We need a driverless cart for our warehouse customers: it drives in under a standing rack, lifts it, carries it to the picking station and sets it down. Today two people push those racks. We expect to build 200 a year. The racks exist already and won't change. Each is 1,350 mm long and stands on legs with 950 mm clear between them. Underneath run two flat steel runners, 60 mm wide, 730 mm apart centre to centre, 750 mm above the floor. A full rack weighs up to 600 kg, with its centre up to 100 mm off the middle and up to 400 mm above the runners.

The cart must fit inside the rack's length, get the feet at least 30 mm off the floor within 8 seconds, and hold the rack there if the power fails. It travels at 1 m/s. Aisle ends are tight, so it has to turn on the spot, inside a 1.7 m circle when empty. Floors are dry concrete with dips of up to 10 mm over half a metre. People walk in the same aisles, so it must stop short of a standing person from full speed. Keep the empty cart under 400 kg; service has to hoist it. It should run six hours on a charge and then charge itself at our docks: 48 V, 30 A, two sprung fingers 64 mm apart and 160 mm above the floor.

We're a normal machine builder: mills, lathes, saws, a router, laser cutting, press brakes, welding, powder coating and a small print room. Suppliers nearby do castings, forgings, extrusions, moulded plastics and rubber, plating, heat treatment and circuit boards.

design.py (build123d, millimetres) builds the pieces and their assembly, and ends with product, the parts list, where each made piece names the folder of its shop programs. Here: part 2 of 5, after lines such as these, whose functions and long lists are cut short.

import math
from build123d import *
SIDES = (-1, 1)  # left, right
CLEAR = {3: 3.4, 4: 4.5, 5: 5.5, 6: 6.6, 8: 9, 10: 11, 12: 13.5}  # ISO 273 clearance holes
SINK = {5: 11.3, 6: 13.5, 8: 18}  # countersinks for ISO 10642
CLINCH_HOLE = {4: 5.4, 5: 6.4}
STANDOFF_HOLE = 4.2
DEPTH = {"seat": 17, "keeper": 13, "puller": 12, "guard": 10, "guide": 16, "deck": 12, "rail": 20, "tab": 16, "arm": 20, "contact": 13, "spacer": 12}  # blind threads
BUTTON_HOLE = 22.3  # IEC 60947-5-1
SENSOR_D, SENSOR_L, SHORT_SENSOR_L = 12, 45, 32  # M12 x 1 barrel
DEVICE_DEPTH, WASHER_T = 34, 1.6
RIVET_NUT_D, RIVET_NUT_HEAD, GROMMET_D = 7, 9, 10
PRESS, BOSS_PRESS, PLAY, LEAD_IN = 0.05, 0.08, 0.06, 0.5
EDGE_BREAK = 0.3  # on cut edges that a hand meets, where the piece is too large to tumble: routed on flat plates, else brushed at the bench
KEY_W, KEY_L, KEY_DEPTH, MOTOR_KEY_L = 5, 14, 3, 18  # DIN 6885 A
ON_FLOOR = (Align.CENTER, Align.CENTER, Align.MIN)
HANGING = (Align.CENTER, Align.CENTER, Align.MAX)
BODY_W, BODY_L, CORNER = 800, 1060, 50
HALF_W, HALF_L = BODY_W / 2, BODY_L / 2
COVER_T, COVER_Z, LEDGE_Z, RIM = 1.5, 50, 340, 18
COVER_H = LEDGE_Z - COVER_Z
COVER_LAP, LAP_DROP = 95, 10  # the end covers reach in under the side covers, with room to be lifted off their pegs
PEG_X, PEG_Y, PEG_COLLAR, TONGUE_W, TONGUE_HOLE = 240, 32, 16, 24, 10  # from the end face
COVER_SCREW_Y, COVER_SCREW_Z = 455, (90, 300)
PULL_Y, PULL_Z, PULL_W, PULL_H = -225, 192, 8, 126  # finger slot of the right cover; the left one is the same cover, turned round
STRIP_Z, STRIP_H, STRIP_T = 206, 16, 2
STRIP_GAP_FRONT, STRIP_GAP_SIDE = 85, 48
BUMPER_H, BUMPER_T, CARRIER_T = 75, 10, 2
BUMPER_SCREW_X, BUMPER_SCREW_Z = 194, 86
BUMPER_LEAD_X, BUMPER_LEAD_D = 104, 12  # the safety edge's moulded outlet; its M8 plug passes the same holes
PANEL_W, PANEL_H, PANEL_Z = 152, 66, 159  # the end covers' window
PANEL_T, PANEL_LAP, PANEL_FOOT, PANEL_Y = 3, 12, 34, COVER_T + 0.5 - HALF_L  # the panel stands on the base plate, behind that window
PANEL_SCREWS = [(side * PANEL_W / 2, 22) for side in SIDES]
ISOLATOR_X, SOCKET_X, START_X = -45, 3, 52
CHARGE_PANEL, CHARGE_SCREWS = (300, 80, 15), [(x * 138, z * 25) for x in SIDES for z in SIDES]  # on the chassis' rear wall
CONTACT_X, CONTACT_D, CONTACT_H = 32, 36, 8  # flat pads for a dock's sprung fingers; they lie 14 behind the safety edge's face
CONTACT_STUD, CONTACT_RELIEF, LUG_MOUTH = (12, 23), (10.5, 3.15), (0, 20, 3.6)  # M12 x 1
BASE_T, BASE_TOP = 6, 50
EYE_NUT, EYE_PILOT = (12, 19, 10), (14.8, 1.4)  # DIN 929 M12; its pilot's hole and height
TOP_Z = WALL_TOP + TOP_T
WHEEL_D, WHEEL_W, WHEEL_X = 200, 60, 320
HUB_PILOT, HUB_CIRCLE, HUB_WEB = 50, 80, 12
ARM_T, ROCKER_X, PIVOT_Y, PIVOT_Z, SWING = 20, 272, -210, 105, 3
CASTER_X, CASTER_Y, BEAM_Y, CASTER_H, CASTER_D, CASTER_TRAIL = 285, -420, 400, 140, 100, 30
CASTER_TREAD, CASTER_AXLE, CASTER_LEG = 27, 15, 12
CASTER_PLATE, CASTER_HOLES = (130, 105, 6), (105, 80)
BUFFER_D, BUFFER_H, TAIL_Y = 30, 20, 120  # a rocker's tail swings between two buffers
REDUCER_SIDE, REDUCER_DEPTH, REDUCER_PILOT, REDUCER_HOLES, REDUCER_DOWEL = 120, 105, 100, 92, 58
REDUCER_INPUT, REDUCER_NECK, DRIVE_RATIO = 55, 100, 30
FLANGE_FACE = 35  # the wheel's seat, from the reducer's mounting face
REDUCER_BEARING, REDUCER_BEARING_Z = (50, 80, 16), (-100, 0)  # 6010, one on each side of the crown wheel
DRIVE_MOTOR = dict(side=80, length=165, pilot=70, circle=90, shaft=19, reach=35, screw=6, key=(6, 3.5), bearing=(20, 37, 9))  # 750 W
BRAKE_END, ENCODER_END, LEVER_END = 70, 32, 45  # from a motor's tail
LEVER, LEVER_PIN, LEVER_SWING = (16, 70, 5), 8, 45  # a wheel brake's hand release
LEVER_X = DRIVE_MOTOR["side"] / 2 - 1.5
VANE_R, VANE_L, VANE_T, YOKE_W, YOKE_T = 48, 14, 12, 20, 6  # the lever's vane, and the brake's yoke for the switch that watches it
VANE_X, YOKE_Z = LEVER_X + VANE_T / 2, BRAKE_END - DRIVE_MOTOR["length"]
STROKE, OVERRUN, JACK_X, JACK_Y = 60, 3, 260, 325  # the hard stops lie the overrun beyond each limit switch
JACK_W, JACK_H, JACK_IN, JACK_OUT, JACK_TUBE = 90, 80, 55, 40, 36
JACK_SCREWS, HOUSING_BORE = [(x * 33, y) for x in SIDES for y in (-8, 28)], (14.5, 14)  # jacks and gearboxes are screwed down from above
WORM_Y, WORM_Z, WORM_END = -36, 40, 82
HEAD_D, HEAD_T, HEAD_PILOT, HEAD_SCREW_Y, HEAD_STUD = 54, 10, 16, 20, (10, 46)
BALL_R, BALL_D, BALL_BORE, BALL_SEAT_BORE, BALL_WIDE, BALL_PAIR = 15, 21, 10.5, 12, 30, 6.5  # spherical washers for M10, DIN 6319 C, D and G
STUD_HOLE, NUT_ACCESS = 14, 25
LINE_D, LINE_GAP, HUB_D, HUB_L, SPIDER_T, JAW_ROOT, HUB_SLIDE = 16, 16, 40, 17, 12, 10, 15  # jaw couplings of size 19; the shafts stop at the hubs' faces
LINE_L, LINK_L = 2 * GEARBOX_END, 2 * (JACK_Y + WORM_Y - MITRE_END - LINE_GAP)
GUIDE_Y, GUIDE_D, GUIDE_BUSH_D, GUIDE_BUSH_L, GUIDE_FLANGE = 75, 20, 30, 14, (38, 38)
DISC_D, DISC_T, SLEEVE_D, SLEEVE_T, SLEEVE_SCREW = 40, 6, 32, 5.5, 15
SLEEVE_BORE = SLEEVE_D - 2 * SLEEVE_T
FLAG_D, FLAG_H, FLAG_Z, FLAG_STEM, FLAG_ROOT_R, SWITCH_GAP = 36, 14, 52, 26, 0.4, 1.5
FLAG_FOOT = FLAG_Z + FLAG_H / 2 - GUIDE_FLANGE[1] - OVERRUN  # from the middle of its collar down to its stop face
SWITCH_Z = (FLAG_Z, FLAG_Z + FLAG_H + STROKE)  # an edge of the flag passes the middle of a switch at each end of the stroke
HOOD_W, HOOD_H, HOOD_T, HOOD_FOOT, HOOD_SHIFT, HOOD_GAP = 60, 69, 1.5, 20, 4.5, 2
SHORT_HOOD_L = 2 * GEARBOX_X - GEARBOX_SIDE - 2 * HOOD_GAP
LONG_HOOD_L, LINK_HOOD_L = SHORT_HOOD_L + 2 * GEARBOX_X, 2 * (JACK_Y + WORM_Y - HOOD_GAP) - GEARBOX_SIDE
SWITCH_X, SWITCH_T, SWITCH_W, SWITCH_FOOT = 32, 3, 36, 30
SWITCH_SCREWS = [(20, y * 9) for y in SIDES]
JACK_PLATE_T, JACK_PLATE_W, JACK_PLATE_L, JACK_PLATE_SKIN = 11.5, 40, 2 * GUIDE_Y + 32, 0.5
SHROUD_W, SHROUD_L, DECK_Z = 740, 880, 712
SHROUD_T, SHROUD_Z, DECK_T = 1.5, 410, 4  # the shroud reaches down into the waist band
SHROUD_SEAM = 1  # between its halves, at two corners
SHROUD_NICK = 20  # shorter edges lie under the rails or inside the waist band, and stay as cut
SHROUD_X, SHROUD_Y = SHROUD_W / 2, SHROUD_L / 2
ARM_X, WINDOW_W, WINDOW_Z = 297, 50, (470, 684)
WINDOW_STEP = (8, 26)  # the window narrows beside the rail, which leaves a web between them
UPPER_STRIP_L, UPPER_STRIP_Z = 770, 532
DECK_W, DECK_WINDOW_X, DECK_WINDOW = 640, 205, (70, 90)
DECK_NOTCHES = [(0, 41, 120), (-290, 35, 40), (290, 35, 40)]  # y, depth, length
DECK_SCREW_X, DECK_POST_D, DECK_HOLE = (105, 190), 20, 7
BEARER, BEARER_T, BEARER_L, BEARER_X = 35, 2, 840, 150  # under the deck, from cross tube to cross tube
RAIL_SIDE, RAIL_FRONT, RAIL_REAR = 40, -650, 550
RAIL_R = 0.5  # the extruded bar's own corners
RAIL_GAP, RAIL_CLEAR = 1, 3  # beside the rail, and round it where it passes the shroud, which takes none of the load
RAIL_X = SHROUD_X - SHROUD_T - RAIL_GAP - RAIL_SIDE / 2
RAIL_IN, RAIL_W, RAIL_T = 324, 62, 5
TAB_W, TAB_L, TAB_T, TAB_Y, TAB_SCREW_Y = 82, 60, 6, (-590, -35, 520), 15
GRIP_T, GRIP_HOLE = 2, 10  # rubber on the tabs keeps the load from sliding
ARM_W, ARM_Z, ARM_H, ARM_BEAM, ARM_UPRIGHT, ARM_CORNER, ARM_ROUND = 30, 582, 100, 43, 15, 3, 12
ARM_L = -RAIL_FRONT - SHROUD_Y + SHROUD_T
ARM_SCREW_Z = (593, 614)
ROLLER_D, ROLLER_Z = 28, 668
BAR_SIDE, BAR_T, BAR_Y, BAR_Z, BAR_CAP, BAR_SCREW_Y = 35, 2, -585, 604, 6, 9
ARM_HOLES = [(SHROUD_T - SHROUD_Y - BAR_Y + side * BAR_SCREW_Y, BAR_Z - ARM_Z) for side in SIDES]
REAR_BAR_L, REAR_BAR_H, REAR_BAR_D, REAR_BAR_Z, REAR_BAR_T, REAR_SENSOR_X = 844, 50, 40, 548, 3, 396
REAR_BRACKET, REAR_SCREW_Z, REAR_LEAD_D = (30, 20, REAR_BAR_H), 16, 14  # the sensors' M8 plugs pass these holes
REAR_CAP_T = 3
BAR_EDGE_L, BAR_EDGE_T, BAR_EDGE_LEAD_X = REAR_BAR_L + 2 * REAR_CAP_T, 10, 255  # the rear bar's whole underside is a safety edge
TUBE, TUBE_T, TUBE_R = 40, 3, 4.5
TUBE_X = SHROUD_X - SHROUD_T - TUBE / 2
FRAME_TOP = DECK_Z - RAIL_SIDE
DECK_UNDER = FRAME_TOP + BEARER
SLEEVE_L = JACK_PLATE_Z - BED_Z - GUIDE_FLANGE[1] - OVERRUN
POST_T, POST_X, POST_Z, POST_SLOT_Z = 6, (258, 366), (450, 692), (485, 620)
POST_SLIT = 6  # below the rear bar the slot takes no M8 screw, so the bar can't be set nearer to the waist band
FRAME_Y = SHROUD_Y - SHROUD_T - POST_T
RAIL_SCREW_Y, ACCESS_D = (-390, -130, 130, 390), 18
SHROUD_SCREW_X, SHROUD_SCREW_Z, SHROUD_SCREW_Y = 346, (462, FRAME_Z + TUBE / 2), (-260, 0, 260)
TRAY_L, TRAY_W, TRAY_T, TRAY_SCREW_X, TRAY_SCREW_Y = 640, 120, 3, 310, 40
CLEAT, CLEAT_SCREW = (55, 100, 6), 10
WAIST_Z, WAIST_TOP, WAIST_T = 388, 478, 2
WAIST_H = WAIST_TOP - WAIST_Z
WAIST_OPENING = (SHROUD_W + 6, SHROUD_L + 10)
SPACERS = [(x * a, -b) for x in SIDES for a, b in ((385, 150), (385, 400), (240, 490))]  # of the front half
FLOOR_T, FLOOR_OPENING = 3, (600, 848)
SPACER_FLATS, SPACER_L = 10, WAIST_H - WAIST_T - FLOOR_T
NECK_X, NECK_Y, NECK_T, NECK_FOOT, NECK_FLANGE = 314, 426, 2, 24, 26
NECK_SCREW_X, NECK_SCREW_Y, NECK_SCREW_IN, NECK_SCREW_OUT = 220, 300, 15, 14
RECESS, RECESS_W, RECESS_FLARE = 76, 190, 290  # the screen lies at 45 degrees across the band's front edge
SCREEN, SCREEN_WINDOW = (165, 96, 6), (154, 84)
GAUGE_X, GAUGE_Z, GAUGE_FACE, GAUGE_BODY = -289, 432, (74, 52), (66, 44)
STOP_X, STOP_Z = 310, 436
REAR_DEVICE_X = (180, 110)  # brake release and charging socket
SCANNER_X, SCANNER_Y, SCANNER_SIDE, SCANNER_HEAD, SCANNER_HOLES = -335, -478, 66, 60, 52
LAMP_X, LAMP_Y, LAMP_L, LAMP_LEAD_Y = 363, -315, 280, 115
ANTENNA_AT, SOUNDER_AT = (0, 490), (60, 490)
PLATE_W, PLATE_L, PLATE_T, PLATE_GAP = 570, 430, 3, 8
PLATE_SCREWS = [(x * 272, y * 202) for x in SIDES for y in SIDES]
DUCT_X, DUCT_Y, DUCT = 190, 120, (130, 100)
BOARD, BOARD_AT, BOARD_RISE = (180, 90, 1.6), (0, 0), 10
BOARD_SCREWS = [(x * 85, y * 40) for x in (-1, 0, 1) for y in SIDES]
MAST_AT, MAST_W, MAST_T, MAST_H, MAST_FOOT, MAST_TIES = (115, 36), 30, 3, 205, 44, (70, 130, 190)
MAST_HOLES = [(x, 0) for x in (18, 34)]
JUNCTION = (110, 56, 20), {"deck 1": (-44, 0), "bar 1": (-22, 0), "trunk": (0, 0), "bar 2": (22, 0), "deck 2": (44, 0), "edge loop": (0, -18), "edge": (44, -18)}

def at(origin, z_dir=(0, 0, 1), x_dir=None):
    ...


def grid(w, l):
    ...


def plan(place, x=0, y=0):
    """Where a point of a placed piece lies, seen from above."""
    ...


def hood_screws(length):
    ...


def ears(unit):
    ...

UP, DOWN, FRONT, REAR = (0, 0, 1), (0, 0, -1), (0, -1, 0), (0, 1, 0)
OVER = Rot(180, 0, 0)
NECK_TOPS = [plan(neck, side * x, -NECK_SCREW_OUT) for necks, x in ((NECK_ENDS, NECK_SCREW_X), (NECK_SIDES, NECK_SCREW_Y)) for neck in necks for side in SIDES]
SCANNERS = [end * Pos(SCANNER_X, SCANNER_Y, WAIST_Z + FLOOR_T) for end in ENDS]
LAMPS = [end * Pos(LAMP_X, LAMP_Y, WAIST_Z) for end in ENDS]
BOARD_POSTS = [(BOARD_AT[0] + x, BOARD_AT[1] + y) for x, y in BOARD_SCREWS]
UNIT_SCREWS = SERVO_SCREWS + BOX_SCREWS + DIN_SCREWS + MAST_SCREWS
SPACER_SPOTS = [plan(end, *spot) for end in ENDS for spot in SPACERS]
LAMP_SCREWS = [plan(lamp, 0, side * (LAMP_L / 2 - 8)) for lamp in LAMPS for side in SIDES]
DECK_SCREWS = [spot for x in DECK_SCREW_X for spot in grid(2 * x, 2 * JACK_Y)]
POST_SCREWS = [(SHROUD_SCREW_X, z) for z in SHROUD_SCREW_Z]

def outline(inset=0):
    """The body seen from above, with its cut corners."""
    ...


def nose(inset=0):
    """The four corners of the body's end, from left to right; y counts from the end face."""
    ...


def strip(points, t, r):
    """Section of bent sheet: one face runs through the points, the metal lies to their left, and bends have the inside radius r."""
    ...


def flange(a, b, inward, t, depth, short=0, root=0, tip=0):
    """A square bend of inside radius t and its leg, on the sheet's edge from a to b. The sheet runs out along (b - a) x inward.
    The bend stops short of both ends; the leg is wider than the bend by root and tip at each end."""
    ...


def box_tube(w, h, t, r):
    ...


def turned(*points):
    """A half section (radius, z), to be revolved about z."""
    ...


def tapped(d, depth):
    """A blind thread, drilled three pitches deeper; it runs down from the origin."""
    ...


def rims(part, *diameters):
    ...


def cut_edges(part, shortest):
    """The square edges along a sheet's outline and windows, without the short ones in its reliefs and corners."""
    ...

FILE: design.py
def make_stop_sleeve():
    """The lower stop, on both sides of each spindle: it stands between the jack plate, at z = 0, and a guide bush. Its set screw only bears its weight."""
    with BuildPart() as part:
        Cylinder(SLEEVE_D / 2, SLEEVE_L, align=HANGING)
        Hole(SLEEVE_BORE / 2)
        with Locations(at((0, SLEEVE_D / 2, -SLEEVE_SCREW), REAR)):
            Hole(5 / 2, SLEEVE_D / 2)
    return part.part


def make_stop_disc():
    """The upper stop: screwed to a guide shaft's end, it meets the bed from below."""
    with BuildPart() as part:
        Cylinder(DISC_D / 2, DISC_T, align=ON_FLOOR)
        Hole(CLEAR[8] / 2)
    return part.part


def make_switch_flag():
    """The limit switches see its collar, about z = 0. Its stem stays out of their range, and is this guide's lower stop."""
    with BuildPart() as part:
        Cylinder(FLAG_D / 2, FLAG_H)
        with Locations((0, 0, -FLAG_FOOT)):
            Cylinder(FLAG_STEM / 2, SLEEVE_L, align=ON_FLOOR)
        Hole(SLEEVE_BORE / 2)
        fillet([e for e in rims(part, FLAG_STEM) if abs(e.center().Z) < FLAG_H], FLAG_ROOT_R)
        chamfer(rims(part, FLAG_D, SLEEVE_BORE) + [e for e in rims(part, FLAG_STEM) if abs(e.center().Z) > FLAG_H], LEAD_IN)
        with Locations(at((-FLAG_D / 2, 0, 0), (-1, 0, 0))):
            Hole(6 / 2, FLAG_D / 2)
    return part.part


def hood(length):
    """Keeps a hand that comes through the deck's windows off a shaft and its couplings. The shaft runs along x, over the origin."""
    near, far = HOOD_SHIFT + HOOD_W / 2, HOOD_SHIFT - HOOD_W / 2
    with BuildPart() as part:
        extrude(Plane.YZ * strip([(near + HOOD_FOOT, HOOD_T), (near, HOOD_T), (near, HOOD_H), (far, HOOD_H), (far, 2)], HOOD_T, HOOD_T), amount=length / 2, both=True)
        with Locations(*hood_screws(length)):
            Hole(CLEAR[5] / 2)
    return part.part


def make_shaft_hood():
    return hood(SHORT_HOOD_L)


def make_long_hood():
    return hood(LONG_HOOD_L)


def make_link_hood():
    return hood(LINK_HOOD_L)


def make_link_floor():
    """Closes the link's hood from below, between the beds; the hood's screws hold it."""
    with BuildPart() as part:
        with BuildSketch():
            with Locations((0, HOOD_SHIFT + HOOD_FOOT / 2)):
                RectangleRounded(LINK_HOOD_L, HOOD_W + HOOD_FOOT, 2)
            with Locations(*hood_screws(LINK_HOOD_L)):
                Circle(CLEAR[5] / 2, mode=Mode.SUBTRACT)
        extrude(amount=HOOD_T)
    return part.part


def line_shaft(length):
    with BuildPart() as part:
        Cylinder(LINE_D / 2, length, rotation=(0, 90, 0))
        chamfer(part.edges().filter_by(GeomType.CIRCLE), LEAD_IN)
        with BuildSketch(Plane.XY.offset(LINE_D / 2 - KEY_DEPTH)):
            with GridLocations(length - HUB_L, 0, 2, 1):
                SlotOverall(KEY_L, KEY_W)
        extrude(amount=KEY_DEPTH, mode=Mode.SUBTRACT)
    return part.part


def make_cross_shaft():
    return line_shaft(LINE_L)


def make_link_shaft():
    return line_shaft(LINK_L)


def make_switch_bracket():
    with BuildPart() as part:
        extrude(Plane.XZ * strip([(0, SWITCH_Z[1] + 14), (0, 0), (SWITCH_FOOT, 0)], SWITCH_T, SWITCH_T), amount=SWITCH_W / 2, both=True)
        with Locations(*SWITCH_SCREWS):
            Hole(CLEAR[5] / 2)
        with Locations(*[at((0, 0, z), (1, 0, 0)) for z in SWITCH_Z]):
            Hole(SENSOR_D / 2)
    return part.part


def make_jack_plate():
    """Joins a spindle and its two guide shafts on one milled face, z = 0. The lift frame sits on it on spherical washers, so it can't cock them."""
    with BuildPart() as part:
        Box(JACK_PLATE_W, JACK_PLATE_L, JACK_PLATE_T, align=ON_FLOOR)
        Hole(HEAD_PILOT / 2)
        with GridLocations(0, 2 * GUIDE_Y, 1, 2):
            Hole(CLEAR[8] / 2)
        with Locations(*[(0, side * HEAD_SCREW_Y, JACK_PLATE_T) for side in SIDES]):
            CounterSinkHole(CLEAR[6] / 2, SINK[6] / 2, counter_sink_angle=90)
    return part.part


# ---------------------------------------------------------------- lift frame, rails and shroud

def make_side_tube():
    """Lies along y; +x is its outer side."""
    with BuildPart() as part:
        extrude(Plane.XZ * box_tube(TUBE, TUBE, TUBE_T, TUBE_R), amount=FRAME_Y, both=True)
        with Locations(*[(-RAIL_GAP, y, TUBE / 2) for y in RAIL_SCREW_Y]):
            Hole(CLEAR[10] / 2, TUBE_T)
        with Locations(*[(-RAIL_GAP, y, -TUBE / 2) for y in RAIL_SCREW_Y]):
            Hole(ACCESS_D / 2, TUBE_T)
        with Locations(*[at((TUBE / 2, y, 0), (1, 0, 0)) for y in SHROUD_SCREW_Y]):
            CounterSinkHole(RIVET_NUT_D / 2, RIVET_NUT_HEAD / 2, TUBE_T, counter_sink_angle=90)
    return part.part


def make_cross_tube():
    with BuildPart() as part:
        extrude(Plane.YZ * box_tube(TUBE, TUBE, TUBE_T, TUBE_R), amount=TUBE_X - TUBE / 2, both=True)
        with Locations(*[(side * JACK_X, 0, TUBE / 2) for side in SIDES]):
            Hole(NUT_ACCESS / 2, TUBE_T)
        with Locations(*[(side * JACK_X, 0, -TUBE / 2) for side in SIDES]):
            Hole(STUD_HOLE / 2, TUBE_T)
    return part.part


def make_corner_post():
    """x and y are the vehicle's x and z. The slot lets the brackets be set to height."""
    with BuildPart() as part:
        with BuildSketch() as shape:
            step, ledge = RAIL_X - RAIL_SIDE / 2 - RAIL_CLEAR, FRAME_TOP - RAIL_CLEAR
            Polygon((POST_X[0], POST_Z[0]), (POST_X[1], POST_Z[0]), (POST_X[1], ledge), (step, ledge), (step, POST_Z[1]), (POST_X[0], POST_Z[1]),
                align=None)
            fillet(shape.vertices(), 3)
            for low, width in ((POST_SLOT_Z[0], POST_SLIT), (REAR_BAR_Z - REAR_SCREW_Z, CLEAR[8])):
                with Locations((ARM_X, (low + POST_SLOT_Z[1]) / 2)):
                    SlotCenterToCenter(POST_SLOT_Z[1] - low, width, rotation=90, mode=Mode.SUBTRACT)
            with Locations((ARM_X, REAR_BAR_Z)):
                Circle(REAR_LEAD_D / 2, mode=Mode.SUBTRACT)
            with Locations(*POST_SCREWS):
                Circle(5 / 2, mode=Mode.SUBTRACT)
        extrude(amount=POST_T)
    return part.part


def make_deck_post():
    with BuildPart() as part:
        Cylinder(DECK_POST_D / 2, BEARER, align=HANGING)
        add(tapped(6, DEPTH["deck"]), mode=Mode.SUBTRACT)
    return part.part


def make_tray_cleat():
    """Welded under a side tube; x = 0 runs through the tray's screws."""
    with BuildPart() as part:
        with BuildSketch():
            with Locations((-CLEAT_SCREW, 0)):
                RectangleRounded(*CLEAT[:2], 4, align=(Align.MIN, Align.CENTER))
            with GridLocations(0, 2 * TRAY_SCREW_Y, 1, 2):
                Circle(5 / 2, mode=Mode.SUBTRACT)
        extrude(amount=CLEAT[2])
    return part.part


def make_sensor_tray():
    """Lifts out between the rails, which opens the way to the board and the drives."""
    with BuildPart() as part:
        with BuildSketch():
            RectangleRounded(TRAY_L, TRAY_W, 5)
            with GridLocations(2 * TRAY_SCREW_X, 2 * TRAY_SCREW_Y, 2, 2):
                Circle(CLEAR[5] / 2, mode=Mode.SUBTRACT)
            for spots, d in (([(side * DECK_WINDOW_X, 0) for side in SIDES], SENSOR_D), (ears(JUNCTION), CLINCH_HOLE[4])):
                with Locations(*spots):
                    Circle(d / 2, mode=Mode.SUBTRACT)
        extrude(amount=TRAY_T)
    return part.part


def make_rail_bar():
    with BuildPart() as part:
        with BuildSketch(Plane.XZ.offset(-RAIL_REAR)):
            RectangleRounded(RAIL_SIDE, RAIL_SIDE, RAIL_R, align=(Align.CENTER, Align.MIN))
        extrude(amount=RAIL_REAR - RAIL_FRONT)
        chamfer(part.faces().filter_by(Axis.Y).edges(), EDGE_BREAK)
        with Locations(*[Pos(0, y) * OVER for y in RAIL_SCREW_Y]):
            add(tapped(10, DEPTH["rail"]), mode=Mode.SUBTRACT)
        with Locations(*[(0, y + side * TAB_SCREW_Y, RAIL_SIDE) for y in TAB_Y for side in SIDES]):
            add(tapped(6, DEPTH["tab"]), mode=Mode.SUBTRACT)
    return part.part


def make_rail_plate():
    """x = 0 lies over the middle of the bar."""
    with BuildPart() as part:
        with BuildSketch():
            with Locations((RAIL_IN - RAIL_X, RAIL_FRONT)):
                RectangleRounded(RAIL_W, RAIL_REAR - RAIL_FRONT, 2, align=Align.MIN)
            with Locations(*[(0, y + side * TAB_SCREW_Y) for y in TAB_Y for side in SIDES]):
                Circle(CLEAR[6] / 2, mode=Mode.SUBTRACT)
        extrude(amount=RAIL_T)
    return part.part


def make_rail_tab():
    with BuildPart() as part:
        with BuildSketch():
            with Locations((RAIL_IN - RAIL_X, 0)):
                RectangleRounded(TAB_W, TAB_L, 4, align=(Align.MIN, Align.CENTER))
        extrude(amount=TAB_T)
        with Locations(*[(0, side * TAB_SCREW_Y, TAB_T) for side in SIDES]):
            CounterSinkHole(CLEAR[6] / 2, SINK[6] / 2, counter_sink_angle=90)
    return part.part


def make_tab_pad():
    with BuildPart() as part:
        with BuildSketch():
            with Locations((RAIL_IN - RAIL_X, 0)):
                RectangleRounded(TAB_W, TAB_L, 4, align=(Align.MIN, Align.CENTER))
            with GridLocations(0, 2 * TAB_SCREW_Y, 1, 2):
                Circle(GRIP_HOLE / 2, mode=Mode.SUBTRACT)
        extrude(amount=GRIP_T)
    return part.part


def make_shroud(brushed=True):
    """The front and the right side in one piece; z = 0 is its lower edge."""
    t, h, notch = SHROUD_T, DECK_UNDER - SHROUD_Z, RAIL_X - RAIL_SIDE / 2 - RAIL_CLEAR
    with BuildPart() as part:
        extrude(strip([(-SHROUD_X, -SHROUD_Y), (SHROUD_X, -SHROUD_Y), (SHROUD_X, SHROUD_Y - t - SHROUD_SEAM)], t, t), amount=h)
        with BuildSketch(Plane.XZ.offset(SHROUD_Y)):
            with Locations(*[(side * (notch + 25), FRAME_TOP - RAIL_CLEAR - SHROUD_Z) for side in SIDES]):
                Rectangle(50, 50, align=(Align.CENTER, Align.MIN))
            for narrower, lower in ((0, WINDOW_STEP[1]), (WINDOW_STEP[0], 0)):
                with Locations(*[(side * (ARM_X - narrower / 2), WINDOW_Z[0] - SHROUD_Z) for side in SIDES]):
                    RectangleRounded(WINDOW_W - narrower, WINDOW_Z[1] - WINDOW_Z[0] - lower, 3, align=(Align.CENTER, Align.MIN))
            with Locations(*[(side * x, z - SHROUD_Z) for side in SIDES for x, z in POST_SCREWS]):
                Circle(CLEAR[5] / 2)
        extrude(amount=-4 * t, mode=Mode.SUBTRACT)
        with Locations(*[at((SHROUD_X, y, SHROUD_SCREW_Z[1] - SHROUD_Z), (1, 0, 0)) for y in SHROUD_SCREW_Y]):
            Hole(CLEAR[5] / 2, t)
        add(flange((SHROUD_X, SHROUD_Y - 20, 0), (SHROUD_X, 20 - SHROUD_Y, 0), (-1, 0, 0), t, 14))  # stiffens the lower edge
        if brushed:
            chamfer(cut_edges(part, SHROUD_NICK), EDGE_BREAK)
    return part.part


def make_deck():
    with BuildPart() as part:
        with BuildSketch():
            RectangleRounded(DECK_W, SHROUD_L, 2)
            with GridLocations(2 * DECK_WINDOW_X, 0, 2, 1):
                RectangleRounded(*DECK_WINDOW, 4, mode=Mode.SUBTRACT)
            for y, depth, length in DECK_NOTCHES:
                with Locations(*[(side * DECK_W / 2, y) for side in SIDES]):
                    RectangleRounded(2 * depth, length, 4, mode=Mode.SUBTRACT)
            with Locations(*DECK_SCREWS):
                Circle(CLEAR[6] / 2, mode=Mode.SUBTRACT)
            with GridLocations(2 * JACK_X, 2 * JACK_Y, 2, 2):  # hooks lift it out by these
                Circle(DECK_HOLE / 2, mode=Mode.SUBTRACT)
        extrude(amount=DECK_T)
    return part.part


def make_deck_bearer():
    """Bonded under the deck; two of them take a load that misses the rails, or a person, to the cross tubes."""
    with BuildPart() as part:
        with BuildSketch(Plane.XZ):
            Rectangle(BEARER, BEARER)
            Rectangle(BEARER - 2 * BEARER_T, BEARER - 2 * BEARER_T, mode=Mode.SUBTRACT)
        extrude(amount=BEARER_L / 2, both=True)
    return part.part


def make_roller_arm():
    """x runs forward from the corner post, y is up from the arm's underside."""
    with BuildPart() as part:
        with BuildSketch():
            Rectangle(ARM_L, ARM_H, align=Align.MIN)
            with Locations((ARM_UPRIGHT, ARM_BEAM)):
                RectangleRounded(ARM_L - 2 * ARM_UPRIGHT, ARM_H, ARM_CORNER, align=Align.MIN, mode=Mode.SUBTRACT)
            with Locations(*ARM_HOLES):
                Circle(CLEAR[6] / 2, mode=Mode.SUBTRACT)
        extrude(amount=ARM_W / 2, both=True)
        fillet(part.edges().filter_by(Axis.X).group_by(Axis.Y)[-1].group_by(Axis.X)[-1], ARM_ROUND)
        with Locations(at((0, ROLLER_Z - ARM_Z, 0), (-1, 0, 0))):
            CounterSinkHole(CLEAR[8] / 2, SINK[8] / 2, counter_sink_angle=90)
        with Locations(*[at((0, z - ARM_Z, 0), (-1, 0, 0)) for z in ARM_SCREW_Z]):
            add(tapped(8, DEPTH["arm"]), mode=Mode.SUBTRACT)
    return part.part


def make_front_bar():
    with BuildPart() as part:
        extrude(Plane.YZ * box_tube(BAR_SIDE, BAR_SIDE, BAR_T, 2 * BAR_T), amount=ARM_X - ARM_W / 2 - BAR_CAP, both=True)
    return part.part


def make_bar_cap():
    with BuildPart() as part:
        with BuildSketch():
            RectangleRounded(BAR_SIDE, BAR_SIDE, 2 * BAR_T)
            with GridLocations(2 * BAR_SCREW_Y, 0, 2, 1):
                Circle(6 / 2, mode=Mode.SUBTRACT)
        extrude(amount=BAR_CAP)
    return part.part


def make_rear_bar():
    with BuildPart() as part:
        extrude(Plane.YZ * box_tube(REAR_BAR_D, REAR_BAR_H, REAR_BAR_T, TUBE_R), amount=REAR_BAR_L / 2, both=True)
        for x, d in ((REAR_SENSOR_X, SENSOR_D), (ARM_X, REAR_LEAD_D)):
            with Locations(*[at((side * x, -REAR_BAR_D / 2, 0), FRONT) for side in SIDES]):
                Hole(d / 2, REAR_BAR_T)
        with Locations((BAR_EDGE_LEAD_X, 0, -REAR_BAR_H / 2)):
            Hole(REAR_LEAD_D / 2, REAR_BAR_T)
    return part.part


def make_rear_bracket():
    with BuildPart() as part:
        Box(*REAR_BRACKET)
        with Locations(Plane.XZ):
            Hole(REAR_LEAD_D / 2)
            with GridLocations(0, 2 * REAR_SCREW_Z, 1, 2):
                Hole(8 / 2)
    return part.part


# ---------------------------------------------------------------- lower covers

def make_end_cover(brushed=True):
    """Its origin is the middle of the face's lower edge; y points into the vehicle."""
    t, corners = COVER_T, nose()
    lap = HALF_W - t
    line = [(-lap, COVER_LAP), (-lap, CORNER - t), *corners[1:3], (lap, CORNER - t), (lap, COVER_LAP)]
    with BuildPart() as part:
        extrude(strip(line, t, t), amount=COVER_H - 2 * t)
        for a, b in zip(line[1:4], line[2:5]):
            inward = Vector(a[1] - b[1], b[0] - a[0])
            add(flange((*a, COVER_H - 2 * t), (*b, COVER_H - 2 * t), inward, t, RIM, short=3, tip=-5))
        with BuildSketch(Plane.XY.offset(COVER_H)):  # two tongues, by which it hangs on its pegs
            with Locations(*[(side * PEG_X, PEG_Y) for side in SIDES]):
                Circle(TONGUE_W / 2)
                Rectangle(TONGUE_W, PEG_Y - RIM / 2, align=(Align.CENTER, Align.MAX))
                Circle(TONGUE_HOLE / 2, mode=Mode.SUBTRACT)
        extrude(amount=-t)
        with BuildSketch(Plane.XZ):
            with Locations((0, PANEL_Z - COVER_Z)):
                RectangleRounded(PANEL_W, PANEL_H, 3)
            with Locations(*[(side * BUMPER_SCREW_X, BUMPER_SCREW_Z - COVER_Z) for side in SIDES]):
                Circle(CLEAR[8] / 2)
            with Locations((BUMPER_LEAD_X, 0)):  # open below, so that no lead ties the cover
                SlotCenterToCenter(2 * (BUMPER_SCREW_Z - COVER_Z), BUMPER_LEAD_D + 4, rotation=90)
        extrude(amount=-t, mode=Mode.SUBTRACT)
        with Locations((0, CORNER, COVER_H - 2 * t - LAP_DROP)):
            Box(BODY_W, COVER_LAP, 2 * LAP_DROP, align=(Align.CENTER, Align.MIN, Align.MIN), mode=Mode.SUBTRACT)
        with Locations(*[at((0, HALF_L - COVER_SCREW_Y, z - COVER_Z), (1, 0, 0)) for z in COVER_SCREW_Z]):
            Hole(CLEAR[6] / 2)
        if brushed:
            chamfer(cut_edges(part, LAP_DROP + t), EDGE_BREAK)
    return part.part


def make_side_cover(brushed=True):
    """Its origin is the middle of the face's lower edge; x runs along the vehicle, y into it."""
    t, half = COVER_T, HALF_L - CORNER
    with BuildPart() as part:
        with BuildSketch(Plane.XZ):
            Rectangle(2 * half, COVER_H - 2 * t, align=(Align.CENTER, Align.MIN))
            with Locations((PULL_Y, PULL_Z - COVER_Z)):
                SlotOverall(PULL_H, PULL_W, rotation=90, mode=Mode.SUBTRACT)
            with Locations(*[(side * COVER_SCREW_Y, z - COVER_Z) for side in SIDES for z in COVER_SCREW_Z]):
                Circle(CLEAR[5] / 2, mode=Mode.SUBTRACT)
        extrude(amount=-t)
        add(flange((-half, 0, COVER_H - 2 * t), (half, 0, COVER_H - 2 * t), REAR, t, RIM, tip=-7))
        if brushed:
            chamfer(cut_edges(part, 1.5 * t), EDGE_BREAK)
    return part.part


def bumper_line(out):
    """The line that lies so far outside the end cover, from the end of one cut corner to the end of the other."""
    corners, slant = nose(-out), out * math.cos(math.radians(45))
    return [(-HALF_W - slant + 1, CORNER - slant - 1), *corners[1:3], (HALF_W + slant - 1, CORNER - slant - 1)]

def make_bumper_carrier():
    with BuildPart() as part:
        extrude(strip(bumper_line(CARRIER_T), CARRIER_T, 2 * COVER_T), amount=BUMPER_H)
        for x, d in ((-BUMPER_SCREW_X, CLEAR[8]), (BUMPER_SCREW_X, CLEAR[8]), (BUMPER_LEAD_X, BUMPER_LEAD_D + 1)):
            with Locations(at((x, 0, BUMPER_SCREW_Z - COVER_Z), FRONT)):
                Hole(d / 2)
    return part.part


def make_front_strip():
    """The right one: from beside the switch panel round the cut corner. The left one is the same, turned over."""
    with BuildPart() as part:
        extrude(strip([(STRIP_GAP_FRONT, -STRIP_T), *bumper_line(STRIP_T)[2:]], STRIP_T, 2 * COVER_T), amount=STRIP_H / 2, both=True)
    return part.part


def rub_strip(length):
    with BuildPart() as part:
        Box(length, STRIP_H, STRIP_T, align=ON_FLOOR)
    return part.part


def make_short_strip():
    return rub_strip(HALF_L - CORNER + PULL_Y - STRIP_GAP_SIDE)


def make_long_strip():
    return rub_strip(HALF_L - CORNER - PULL_Y - STRIP_GAP_SIDE)


def make_shroud_strip():
    return rub_strip(UPPER_STRIP_L)


def make_switch_panel():
    """Its face is y = 0, and its foot is screwed to the base plate; the front cover comes off without it."""
    middle = PANEL_Z - BASE_TOP
    with BuildPart() as part:
        extrude(Plane.YZ * strip([(0, middle + PANEL_H / 2 + PANEL_LAP), (0, 0), (PANEL_FOOT, 0)], PANEL_T, PANEL_T), amount=PANEL_W / 2 + PANEL_LAP, both=True)
        with Locations(*PANEL_SCREWS):
            Hole(CLEAR[5] / 2)
        with Locations(*[at((x, 0, middle), FRONT) for x in (ISOLATOR_X, SOCKET_X, START_X)]):
            Hole(BUTTON_HOLE / 2)
    return part.part


def make_charge_panel():
    with BuildPart() as part:
        with BuildSketch():
            RectangleRounded(*CHARGE_PANEL[:2], 5)
            with Locations(*CHARGE_SCREWS):
                Circle(CLEAR[5] / 2, mode=Mode.SUBTRACT)
            with GridLocations(2 * CONTACT_X, 0, 2, 1):
                Circle((CONTACT_STUD[0] + 0.3) / 2, mode=Mode.SUBTRACT)
        extrude(amount=CHARGE_PANEL[2])
    return part.part


def make_charge_contact():
    """A nut on its stud holds it in the panel. The cable's lug is screwed to the stud's end, metal on metal."""
    with BuildPart() as part:
        Cylinder(CONTACT_D / 2, CONTACT_H, align=HANGING)
        chamfer(part.edges().sort_by(Axis.Z)[0], 2)
        Cylinder(CONTACT_RELIEF[0] / 2, CONTACT_RELIEF[1], align=ON_FLOOR)
        with Locations((0, 0, CONTACT_STUD[1])):
            Cylinder(CONTACT_STUD[0] / 2, CONTACT_STUD[1] - CONTACT_RELIEF[1], align=HANGING)
        chamfer(part.edges().sort_by(Axis.Z)[-1], LEAD_IN)
        with Locations((0, 0, CONTACT_STUD[1])):
            add(tapped(6, DEPTH["contact"]), mode=Mode.SUBTRACT)
    return part.part


# ---------------------------------------------------------------- neck and waist band

def neck(web, flanges, screw):
    """A Z section: the foot points along +y into the vehicle, the top flange outward under the waist floor."""
    t, h = NECK_T, WAIST_Z - TOP_Z
    with BuildPart() as part:
        with Locations((0, 0, 2 * t)):
            Box(2 * web, t, h - 4 * t, align=(Align.CENTER, Align.MIN, Align.MIN))
        add(flange((flanges, 0, 2 * t), (-flanges, 0, 2 * t), REAR, t, NECK_FOOT))
        add(flange((flanges, t, h - 2 * t), (-flanges, t, h - 2 * t), FRONT, t, NECK_FLANGE + t))
        with Locations(*[(side * screw, NECK_SCREW_IN) for side in SIDES]):
            Hole(CLEAR[5] / 2)
        with Locations(*[(side * screw, -NECK_SCREW_OUT) for side in SIDES]):
            Hole(CLINCH_HOLE[5] / 2)
    return part.part


def make_neck_end():
    return neck(NECK_X, NECK_X - NECK_FOOT - 2, NECK_SCREW_X)


def make_neck_side():
    return neck(NECK_Y - NECK_T - 0.5, NECK_Y - NECK_FOOT - 2, NECK_SCREW_Y)


def make_waist_floor():
    with BuildPart() as part:
        with BuildSketch():
            add(outline(WAIST_T + 0.5))
            RectangleRounded(*FLOOR_OPENING, 10, mode=Mode.SUBTRACT)
            for spots, d in ((NECK_TOPS + SPACER_SPOTS, CLEAR[5]), ([plan(s) for s in SCANNERS], SCANNER_HEAD + 0.5), (LAMP_SCREWS, CLINCH_HOLE[4]),
                             ([plan(lamp, 0, LAMP_LEAD_Y) for lamp in LAMPS], GROMMET_D),
                             ([plan(s, *hole) for s in SCANNERS for hole in grid(SCANNER_HOLES, SCANNER_HOLES)], CLEAR[3]), ([ANTENNA_AT], SENSOR_D + 0.3),
                             ([SOUNDER_AT], BUTTON_HOLE)):
                with Locations(*spots):
                    Circle(d / 2, mode=Mode.SUBTRACT)
        extrude(amount=FLOOR_T)
    return part.part


def waist_half():
    """Half of the band: a top with five flanges. Its origin is the middle of the end's upper edge; y points into the vehicle."""
    t, seam = WAIST_T, HALF_L - 0.25
    corners = nose(2 * t)
    line = [(corners[0][0], seam), *corners, (corners[3][0], seam)]
    with BuildPart() as part:
        with BuildSketch():
            Polygon(*line, align=None)
            with Locations((0, HALF_L)):
                RectangleRounded(*WAIST_OPENING, 5, mode=Mode.SUBTRACT)
            with Locations(*[(x, y + HALF_L) for x, y in SPACERS]):
                Circle(5 / 2, mode=Mode.SUBTRACT)
        extrude(amount=-t)
        for a, b in zip(line, line[1:]):
            add(flange((*b, 0), (*a, 0), DOWN, t, WAIST_H, short=1, root=1.6, tip=1.6))
        with Locations((0, seam)):
            Box(BODY_W, 10, 2 * WAIST_H, align=(Align.CENTER, Align.MIN, Align.CENTER), mode=Mode.SUBTRACT)
        with Locations(at((STOP_X, 0, STOP_Z - WAIST_TOP), FRONT)):
            Hole(BUTTON_HOLE / 2, t)
    return part.part


def make_waist_rear(brushed=True):
    with BuildPart() as part:
        add(waist_half())
        with Locations(*[at((x, 0, STOP_Z - WAIST_TOP), FRONT) for x in REAR_DEVICE_X]):
            Hole(BUTTON_HOLE / 2, WAIST_T)
        if brushed:
            chamfer(cut_edges(part, 1.5 * WAIST_T), EDGE_BREAK)
    return part.part


def make_waist_front(brushed=True):
    t, narrow, deep = WAIST_T, RECESS_W / 2, RECESS - WAIST_T
    wide = narrow + (RECESS_FLARE - RECESS_W) / 2 * (RECESS - 4 * t) / RECESS
    with BuildPart() as part:
        add(waist_half())
        with BuildSketch(Plane.XZ):
            Polygon((-wide, 0), (-wide, -3 * t), (-narrow, -deep), (narrow, -deep), (wide, -3 * t), (wide, 0), align=None)
            with Locations((GAUGE_X, GAUGE_Z - WAIST_TOP)):
                Rectangle(GAUGE_BODY[0] + 0.4, GAUGE_BODY[1] + 0.4)
        extrude(amount=-2 * t, mode=Mode.SUBTRACT)
        with BuildSketch():
            Polygon((-wide, 0), (wide, 0), (wide, 3 * t), (narrow, deep), (-narrow, deep), (-wide, 3 * t), align=None)
        extrude(amount=-2 * t, mode=Mode.SUBTRACT)
        if brushed:
            chamfer(cut_edges(part, 1.5 * t), EDGE_BREAK)
    return part.part


def make_screen_recess(brushed=True):
    """The screen's panel, whose face is z = 0, and two pointed wings that meet the waist band from inside."""
    t, narrow, half = WAIST_T, RECESS_W / 2, (RECESS - 2 * WAIST_T) / math.sqrt(2)
    way = Vector((RECESS_FLARE - RECESS_W) / 2, 0, RECESS / math.sqrt(2)).normalized()
    apex, end, edge = half / way.Z, (half - 2 * math.sqrt(2)) / way.Z, half - way.Z * t / 2
    tip = Vector(narrow, 0) + way * end
    with BuildPart() as part:
        extrude(Plane.XZ * strip([(tip.X, tip.Z), (narrow, 0), (-narrow, 0), (-tip.X, tip.Z)], t, t), amount=edge, both=True)
        for side in SIDES:
            with BuildSketch(Plane((side * narrow, 0, 0), (side * way.X, 0, way.Z), (-way.Z, 0, side * way.X))):
                Polygon((t / 2, edge), (apex, 0), (apex, half), (t / 2, half), align=None)
                mirror(about=Plane.XZ)
            extrude(amount=2 * t, both=True, mode=Mode.SUBTRACT)
        Box(*SCREEN_WINDOW, t, align=HANGING, mode=Mode.SUBTRACT)
        if brushed:
            chamfer([edge for face in part.faces().filter_by(Axis.Z) for window in face.inner_wires() for edge in window.edges()], EDGE_BREAK)
    return part.part


def make_waist_spacer():
    with BuildPart() as part:
        with BuildSketch():
            RegularPolygon(SPACER_FLATS / 2, 6, major_radius=False)
        extrude(amount=SPACER_L)
        with Locations(OVER, Pos(0, 0, SPACER_L)):
            add(tapped(5, DEPTH["spacer"]), mode=Mode.SUBTRACT)
    return part.part


# ---------------------------------------------------------------- electrics

def make_electrical_plate():
    with BuildPart() as part:
        with BuildSketch():
            RectangleRounded(PLATE_W, PLATE_L, 8)
            with Locations(*[(side * DUCT_X, DUCT_Y) for side in SIDES]):
                RectangleRounded(*DUCT, 20, mode=Mode.SUBTRACT)
            for spots, d in ((PLATE_SCREWS, CLEAR[5]), (UNIT_SCREWS, CLINCH_HOLE[4]), (BOARD_POSTS, STANDOFF_HOLE)):
                with Locations(*spots):
                    Circle(d / 2, mode=Mode.SUBTRACT)
        extrude(amount=PLATE_T)
    return part.part


def make_cable_mast():
    """Holds the fixed end of the deck's cable loop; the ties lie in its notches."""
    with BuildPart() as part:
        extrude(Plane.XZ * strip([(0, MAST_H), (0, 0), (MAST_FOOT, 0)], MAST_T, MAST_T), amount=MAST_W / 2, both=True)
        with Locations(*MAST_HOLES):
            Hole(CLEAR[4] / 2)
        with Locations(*[(0, side * MAST_W / 2, z) for side in SIDES for z in MAST_TIES]):
            Box(4 * MAST_T, MAST_W - 14, 5, mode=Mode.SUBTRACT)
    return part.part


def make_io_board():
    with BuildPart() as part:
        with BuildSketch():
            Rectangle(*BOARD[:2])
            with Locations(*BOARD_SCREWS):
                Circle(3.2 / 2, mode=Mode.SUBTRACT)
        extrude(amount=BOARD[2])
    return part.part


# ---------------------------------------------------------------- standard parts

def make_screw(standard, d, length):
    """ISO 4762 cap, ISO 7380 button, ISO 10642 countersunk and ISO 4026 set screws."""
    r = d / 2
    shank = [(0, -length), (0.8 * r, -length), (r, 0.2 * r - length)]
    if standard == "ISO4762":
        head = {3: 5.5, 4: 7, 5: 8.5, 6: 10, 8: 13, 10: 16}[d] / 2
        top, outside, key = d, [(r, 0), (head, 0), (head, 0.9 * d), (head - 0.1 * d, d)], 0.78 * d
    elif standard == "ISO7380":
        head = {3: 5.7, 4: 7.6, 5: 9.5, 6: 10.5, 8: 14, 10: 17.5}[d] / 2
        top, outside, key = 0.55 * d, [(r, 0), (head, 0), (head, 0.08 * d), (0.8 * head, 0.3 * d), (0.45 * head, 0.55 * d)], 0.6 * d
    elif standard == "ISO10642":
        top, outside, key = 0, [(r, -0.62 * d), (1.12 * d, 0)], 0.62 * d
    else:
        top, outside, key = 0, [(r, 0)], 0.5 * d
    with BuildPart() as part:
        revolve(turned(*shank, *outside, (0, top)), Axis.Z)
        with BuildSketch(Plane.XY.offset(top)):
            RegularPolygon(key / 2, 6, major_radius=False)
        extrude(amount=-0.35 * d, mode=Mode.SUBTRACT)
    return part.part


def make_weld_stud():
    with BuildPart() as part:
        Cylinder(3 / 2, 12, align=ON_FLOOR)
        chamfer(part.edges().sort_by(Axis.Z)[-1], 0.4)
        Cylinder(4.5 / 2, 0.8, align=ON_FLOOR)
    return part.part


def make_nut(d, flats, height):
    with BuildPart() as part:
        with BuildSketch():
            RegularPolygon(flats / 2, 6, major_radius=False)
            Circle(d / 2, mode=Mode.SUBTRACT)
        extrude(amount=height)
    return part.part


def make_ring(bore, d, height):
    """Washers, spacers, standoffs and the bearings inside bought units."""
    with BuildPart() as part:
        Cylinder(d / 2, height, align=ON_FLOOR)
        Hole(bore / 2)
    return part.part


def make_lip_seal(shaft, d, height):
    """Its lip is drawn free, a little into the shaft."""
    with BuildPart() as part:
        revolve(turned((d / 2, 0), (d / 2, height), (shaft / 2 + 0.5, height), (shaft / 2 - 0.8, height * 0.7), (shaft / 2 - 0.8, height * 0.3),
            (shaft / 2 + 0.5, 0)), Axis.Z)
    return part.part


def make_clinch_nut(d):
    with BuildPart() as part:
        Cylinder({4: 7.9, 5: 8.7}[d] / 2, 2, align=ON_FLOOR)
        Cylinder(CLINCH_HOLE[d] / 2, 0.9, align=HANGING)
        Hole(d / 2)
    return part.part


def make_rivet_nut():
    """M5, with a countersunk head at z = 0."""
    r, head = RIVET_NUT_D / 2, RIVET_NUT_HEAD / 2
    with BuildPart() as part:
        revolve(turned((5 / 2, 0), (head, 0), (r, r - head), (r, -11), (5 / 2, -11)), Axis.Z)  # its bulge behind the wall is left out
    return part.part


def make_spring_pin(d, length):
    """ISO 8752, as it sits in its hole; free, it is 0.5 larger."""
    with BuildPart() as part:
        Cylinder(d / 2, length, align=ON_FLOOR)
        chamfer(part.edges().filter_by(GeomType.CIRCLE), d / 10)
        Hole(0.31 * d)
        Box(d, d / 8, length, align=(Align.MIN, Align.CENTER, Align.MIN), mode=Mode.SUBTRACT)
    return part.part


def make_cable_lug():
    """Its palm lies on z = 0, and its barrel points along y."""
    with BuildPart() as part:
        Cylinder(6, WASHER_T, align=ON_FLOOR)
        Box(8, 12, WASHER_T, align=(Align.CENTER, Align.MIN, Align.MIN))
        with Locations(at(LUG_MOUTH, REAR)):
            Cylinder(3.5, 11, align=HANGING)
        Hole(6.4 / 2)
    return part.part


def make_grommet():
    """Its flange stands on z = 0; its barbed neck is drawn free, a little into the hole."""
    r = GROMMET_D / 2
    with BuildPart() as part:
        revolve(turned((2.8, 1.5), (r + 2, 1.5), (r + 2, 0), (r, 0), (r, -0.6), (r + 0.3, -0.6), (r - 0.3, -2.8), (2.8, -2.8)), Axis.Z)
    return part.part


def make_stud():
    with BuildPart() as part:
        Cylinder(5 / 2, 12, align=ON_FLOOR)
        chamfer(part.edges().sort_by(Axis.Z)[-1], 0.6)
    return part.part


def make_key():
    with BuildPart() as part:
        with BuildSketch():
            SlotOverall(KEY_L, KEY_W)
        extrude(amount=KEY_W)
    return part.part


def ball():
    """The sphere that a pair of spherical washers shares; the pair stands on z = 0, with the seat below."""
    return Pos(0, 0, BALL_PAIR + 10) * Sphere(BALL_R, mode=Mode.PRIVATE)


def make_ball_washer():
    with BuildPart() as part:
        add(make_ring(BALL_BORE, BALL_D, BALL_PAIR))
        add(ball(), mode=Mode.INTERSECT)
    return part.part


def make_ball_seat(d, height):
    with BuildPart() as part:
        add(make_ring(BALL_SEAT_BORE, d, height))
        add(ball(), mode=Mode.SUBTRACT)  # its cone is drawn as the ball beds into it
    return part.part


def make_lifting_nut():
    """Its pilot centres it in the side wall."""
    with BuildPart() as part:
        add(make_nut(*EYE_NUT))
        with Locations(OVER):
            add(make_ring(EYE_NUT[0], EYE_PILOT[0] - 2 * PLAY, EYE_PILOT[1]))
    return part.part


def make_buffer():
    with BuildPart() as part:
        Cylinder(BUFFER_D / 2, BUFFER_H, align=ON_FLOOR)
        fillet(part.edges().sort_by(Axis.Z)[-1], 2)
        Cylinder(8 / 2, BASE_T, align=HANGING)
    return part.part


def make_hole_plug():
    """Closes the pilot hole that the rear bed doesn't use."""
    r = JACK_TUBE / 2
    with BuildPart() as part:
        revolve(turned((0, 0), (r - 1.5, 0), (r - 1.5, -8), (r - 0.5, -8), (r + PRESS, -6), (r + PRESS, 0), (r + 2, 0), (r + 2, 1.5), (0, 1.5)), Axis.Z)
    return part.part


def make_tube_plug():
    w, h, r = REAR_BAR_D - 2 * REAR_BAR_T, REAR_BAR_H - 2 * REAR_BAR_T, TUBE_R - REAR_BAR_T
    with BuildPart() as part:
        with BuildSketch():
            RectangleRounded(REAR_BAR_D, REAR_BAR_H, TUBE_R)
        extrude(amount=REAR_CAP_T)
        with BuildSketch():
            Rectangle(w - 4, h - 4)
            Rectangle(w - 8, h - 8, mode=Mode.SUBTRACT)
        extrude(amount=-10)
        for z in (-3, -6, -9):  # ribs, as the tube bends them back
            with BuildSketch(Plane.XY.offset(z)):
                RectangleRounded(w, h, r)
                Rectangle(w - 8, h - 8, mode=Mode.SUBTRACT)
            extrude(amount=0.8)
    return part.part


# ---------------------------------------------------------------- bought drive units

def motor_holes(motor):
    pitch = motor["circle"] / math.sqrt(2)
    return grid(pitch, pitch)


def motor_ports(motor):
    return {name: (0, motor["side"] / 2 + 10, back - motor["length"])
        for name, back in (("motor", BRAKE_END + 12), ("brake", (BRAKE_END + ENCODER_END) / 2), ("encoder", ENCODER_END / 2))}


def motor_bearings(motor):
    return [Pos(0, 0, -1 - motor["bearing"][2]), Pos(0, 0, BRAKE_END + 1 - motor["length"])]


def motor_discs(motor):
    """Top, depth and diameter of the magnet drum, the brake disc and the encoder disc."""
    side, length = motor["side"], motor["length"]
    return (-14, length - BRAKE_END - 27, 0.55 * side), (BRAKE_END - 6 - length, 8, 0.7 * side), (ENCODER_END - 6 - length, 5, 0.55 * side)


def key_seat(motor):
    """The middle of the key's top, on which the gearbox's set screw bears."""
    return 0, motor["shaft"] / 2 + motor["key"][0] - motor["key"][1], motor["reach"] - MOTOR_KEY_L / 2 - 3


def motor_room(motor):
    """What the rotor and its bearings take up."""
    with BuildPart() as room:
        with Locations((0, 0, 3)):
            Cylinder(motor["bearing"][0] / 2 + 0.3, motor["length"] - 5, align=HANGING)
        for top, depth, d in motor_discs(motor):
            with Locations((0, 0, top + 0.2)):
                Cylinder(d / 2 + 0.5, depth + 0.4, align=HANGING)
        with Locations(*motor_bearings(motor)):
            Cylinder(motor["bearing"][1] / 2, motor["bearing"][2], align=ON_FLOOR)
    return room.part


def motor_socket(motor, name):
    with BuildPart() as socket:
        with Locations(motor_ports(motor)[name]):
            Box(24, 20, 18, align=(Align.CENTER, Align.MAX, Align.CENTER))
    return socket.part


def make_motor_stator(motor):
    """Flange and wound stack, from z = 0 down."""
    side = motor["side"]
    with BuildPart() as part:
        with BuildSketch():
            RectangleRounded(side, side, 4)
            with Locations(*motor_holes(motor)):
                Circle(CLEAR[motor["screw"]] / 2, mode=Mode.SUBTRACT)
        extrude(amount=-8)
        with BuildSketch() as stack:
            Rectangle(side, side)
            chamfer(stack.vertices(), side - math.sqrt(2) * (motor["circle"] / 2 - motor["screw"] - 1))
        extrude(amount=BRAKE_END - motor["length"])
        Cylinder(motor["pilot"] / 2, 3, align=ON_FLOOR)
        add(motor_socket(motor, "motor"))
        add(motor_room(motor), mode=Mode.SUBTRACT)
    return part.part


def make_motor_tail(motor, name):
    """The spring-applied brake, or the encoder behind it."""
    top, bottom, inset = (BRAKE_END, ENCODER_END, 2) if name == "brake" else (ENCODER_END, 0, 6)
    with BuildPart() as part:
        with Locations((0, 0, bottom - motor["length"])):
            Cylinder(motor["side"] / 2 - inset, top - bottom, align=ON_FLOOR)
        chamfer(part.edges().sort_by(Axis.Z)[0], inset / 2)
        add(motor_socket(motor, name))
        add(motor_room(motor), mode=Mode.SUBTRACT)
    return part.part


def lever_seat(side):
    """Where the hand release comes out of a wheel motor's brake; it can be fitted on either side."""
    return at((side * LEVER_X, 0, LEVER_END - DRIVE_MOTOR["length"]), (side, 0, 0))


def make_drive_brake():
    with BuildPart() as part:
        add(make_motor_tail(DRIVE_MOTOR, "brake"))
        with Locations(*[lever_seat(side) for side in SIDES]):
            Hole((LEVER_PIN + PLAY) / 2, 15)
        with BuildSketch(Plane.XY.offset(YOKE_Z)):  # the yoke passes over the driver's way to the motor's screws
            with Locations((0, VANE_R)):
                SlotCenterToCenter(2 * VANE_X, YOKE_W)
                Rectangle(YOKE_W, YOKE_W, align=(Align.CENTER, Align.MAX))
                with GridLocations(2 * VANE_X, 0, 2, 1):
                    Circle(SENSOR_D / 2, mode=Mode.SUBTRACT)
        extrude(amount=-YOKE_T)
    return part.part


def make_release_lever():
    """Pushed back, its cam lifts the brake's armature, and it latches there. Its vane leaves the release switch before the cam bears. It points along x."""
    w, length, t = LEVER
    with BuildPart() as part:
        with BuildSketch():
            SlotCenterPoint((length / 2, 0), (length, 0), w)
        extrude(amount=t)
        Cylinder(LEVER_PIN / 2, 14.9, align=HANGING)
        with Locations((length, 0)):
            Cylinder(w / 2 - 2, 4 * t, align=ON_FLOOR)
        with Locations((VANE_R, 0)):
            Box(VANE_L, w, VANE_T, align=ON_FLOOR)
    return part.part


def make_motor_rotor(motor):
    """Keyed shaft, magnet drum, brake disc and encoder disc."""
    with BuildPart() as part:
        Cylinder(motor["shaft"] / 2, motor["reach"], align=ON_FLOOR)
        chamfer(part.edges().sort_by(Axis.Z)[-1], 1)
        Cylinder((motor["bearing"][0] - PLAY) / 2, motor["length"] - 10, align=HANGING)
        for top, depth, d in motor_discs(motor):
            with Locations((0, 0, top)):
                Cylinder(d / 2, depth, align=HANGING)
        with Locations(key_seat(motor)):
            Box(motor["key"][0], motor["key"][0], MOTOR_KEY_L, align=(Align.CENTER, Align.MAX, Align.CENTER))
    return part.part


def make_input_pinion(motor, sleeve, hub, pinion, tip):
    """A gearbox's input: a keyed hub on the motor's shaft, and its pinion."""
    with BuildPart() as part:
        revolve(turned((0, 6), (sleeve / 2 - 0.05, 6), (sleeve / 2 - 0.05, hub), (pinion / 2, hub), (pinion / 2, tip), (0, tip)), Axis.Z)
        Cylinder(motor["shaft"] / 2, motor["reach"] + 2, align=ON_FLOOR, mode=Mode.SUBTRACT)
        with Locations((0, motor["shaft"] / 2 - 0.3)):
            Box(motor["key"][0], motor["key"][0], motor["reach"], align=ON_FLOOR, mode=Mode.SUBTRACT)
        with Locations(at(key_seat(motor), FRONT)):
            Cylinder(5 / 2, sleeve, align=HANGING, mode=Mode.SUBTRACT)
    return part.part


def make_reducer_housing():
    """The output looks along z through the rocker, the motor comes in along -x."""
    input_face = at((REDUCER_NECK, 0, -REDUCER_INPUT), (1, 0, 0))
    (inner, outer), seat, wide = REDUCER_BEARING_Z, REDUCER_BEARING[1] / 2, REDUCER_BEARING[2]
    with BuildPart() as part:
        with BuildSketch():
            with Locations((-3, 0)):
                RectangleRounded(REDUCER_SIDE + 6, REDUCER_SIDE, 12)
        extrude(amount=-REDUCER_DEPTH)
        Cylinder((REDUCER_PILOT - PLAY) / 2, ARM_T, align=ON_FLOOR)
        chamfer(part.edges().sort_by(Axis.Z)[-1], 1)
        with Locations(input_face):
            Box(DRIVE_MOTOR["side"], DRIVE_MOTOR["side"], REDUCER_NECK - REDUCER_SIDE / 2, align=HANGING)
            Hole(DRIVE_MOTOR["pilot"] / 2, 4)
            Hole(42 / 2, 60)
            with Locations(*motor_holes(DRIVE_MOTOR)):
                add(tapped(6, 15), mode=Mode.SUBTRACT)
        revolve(turned((0, inner - 1), (36, inner - 1), (36, inner), (seat, inner), (seat, inner + wide), (36, inner + wide), (36, -80), (48, -80), (48, -18), (36, -18), (36, outer),
            (seat, outer), (seat, outer + wide), (31, outer + wide), (31, ARM_T), (0, ARM_T)), Axis.Z, mode=Mode.SUBTRACT)
        with GridLocations(REDUCER_HOLES, REDUCER_HOLES, 2, 2):
            add(tapped(10, 18), mode=Mode.SUBTRACT)
        with Locations((-REDUCER_DOWEL, 0)):
            Hole(6 / 2, 10)
        with Locations(at((REDUCER_NECK - key_seat(DRIVE_MOTOR)[2], 0, -REDUCER_INPUT), FRONT)):  # way to the set screw
            Hole(7 / 2)
    return part.part


def hub_holes():
    return [(HUB_CIRCLE / 2 * math.cos(math.radians(a)), HUB_CIRCLE / 2 * math.sin(math.radians(a))) for a in range(30, 360, 60)]


def make_reducer_output():
    r, (inner, outer) = (REDUCER_BEARING[0] - PLAY) / 2, REDUCER_BEARING_Z
    shoulder = inner + REDUCER_BEARING[2] + 0.1
    with BuildPart() as part:
        revolve(turned((0, inner), (r, inner), (r, shoulder), (29, shoulder), (29, -76), (r, -76), (r, -40), (45, -40), (45, -20), (29, -20), (29, outer - 0.1),
            (r, outer - 0.1), (r, ARM_T + 0.2), (48, ARM_T + 0.2), (48, FLANGE_FACE),
            (HUB_PILOT / 2, FLANGE_FACE), (HUB_PILOT / 2, FLANGE_FACE + 8), (HUB_PILOT / 2 - 1, FLANGE_FACE + 9), (0, FLANGE_FACE + 9)), Axis.Z)
        with Locations(*hub_holes()):
            with Locations((0, 0, FLANGE_FACE)):
                Hole(8 / 2, FLANGE_FACE - ARM_T)
    return part.part


def make_wheel_hub():
    """z = 0 is the middle of the tread."""
    web, rim, half = FLANGE_FACE - (WHEEL_X - ROCKER_X + ARM_T / 2), WHEEL_D / 2 - 15, WHEEL_W / 2
    with BuildPart() as part:
        revolve(turned((HUB_PILOT / 2, web), (rim - 6, web), (rim - 6, -half), (rim, -half), (rim, half), (rim - 6, half), (rim - 8, web + HUB_WEB),
            (HUB_PILOT / 2, web + HUB_WEB)), Axis.Z)
        with Locations(*hub_holes()):
            Hole(CLEAR[8] / 2)
    return part.part


def make_wheel_tyre():
    with BuildPart() as part:
        Cylinder(WHEEL_D / 2, WHEEL_W)
        fillet(part.edges().filter_by(GeomType.CIRCLE), 5)
        Hole(WHEEL_D / 2 - 15)
    return part.part


def make_caster_plate():
    with BuildPart() as part:
        with BuildSketch():
            RectangleRounded(*CASTER_PLATE[:2], 8)
            with GridLocations(*CASTER_HOLES, 2, 2):
                Circle(CLEAR[10] / 2, mode=Mode.SUBTRACT)
        extrude(amount=-CASTER_PLATE[2])
        Cylinder(40, 20, align=HANGING)
        revolve(turned((0, -20), (15.05, -20), (15.05, -10), (25, -10), (25, -2), (0, -2)), Axis.Z, mode=Mode.SUBTRACT)
    return part.part


def make_caster_fork():
    axle = (CASTER_TRAIL, CASTER_D / 2 - CASTER_H)
    with BuildPart() as part:
        revolve(turned((0, -32), (38, -32), (38, -20.05), (15, -20.05), (15, -9.9), (24, -9.9), (24, -3), (0, -3)), Axis.Z)
        with BuildSketch(Plane.YZ):
            Polygon((-30, -32), (axle[0] - 17, axle[1] - 6), (axle[0] + 18, axle[1]), (35, -32), align=None)
            with Locations(axle):
                Circle(18)
        extrude(amount=CASTER_LEG / 2, both=True)
        with Locations(at((0, *axle), (1, 0, 0))):
            Cylinder(CASTER_AXLE / 2, CASTER_LEG + 2 * CASTER_TREAD)
            with Locations(*[(0, 0, side * (CASTER_LEG / 2 + CASTER_TREAD - 0.5)) for side in SIDES]):
                Cylinder(CASTER_AXLE / 2 + 4, 3)
    return part.part


def make_caster_wheel():
    """One of a caster's twin wheels; each runs by itself, so the caster swivels without scrubbing. z = 0 is the middle of the fork."""
    with BuildPart() as part:
        with Locations((0, 0, CASTER_LEG / 2 + 0.1)):
            Cylinder(CASTER_D / 2, CASTER_TREAD, align=ON_FLOOR)
        fillet(part.edges().filter_by(GeomType.CIRCLE), 4)
        with Locations((0, 0, CASTER_LEG / 2 + CASTER_TREAD + 0.1)):
            CounterBoreHole((CASTER_AXLE + 0.1) / 2, CASTER_AXLE / 2 + 5, 2.2)
    return part.part


def make_jack_housing():
    """Stands on z = 0 about the screw; the worm runs along x."""
    with BuildPart() as part:
        with BuildSketch():
            with Locations((0, -JACK_IN)):
                RectangleRounded(JACK_W, JACK_IN + JACK_OUT, 6, align=(Align.CENTER, Align.MIN))
        extrude(amount=JACK_H)
        Cylinder((JACK_TUBE - PLAY) / 2, 50, align=HANGING)
        revolve(turned((0, -48), (14, -48), (14, 10), (18, 10), (18, 20), (26, 20), (26, 60), (18, 60), (18, 70), (12.5, 70), (12.5, JACK_H), (0, JACK_H)), Axis.Z,
            mode=Mode.SUBTRACT)
        with Locations(at((0, WORM_Y, WORM_Z), (1, 0, 0))):
            Hole(17.6 / 2)
            Hole(22 / 2, 33)
            with Locations((0, 0, -38.5), (0, 0, 38.5)):
                Hole(30 / 2, 5.5)
        with Locations(*[(x, y, JACK_H) for x, y in JACK_SCREWS]):
            CounterBoreHole(CLEAR[8] / 2, HOUSING_BORE[0] / 2, HOUSING_BORE[1])
    return part.part
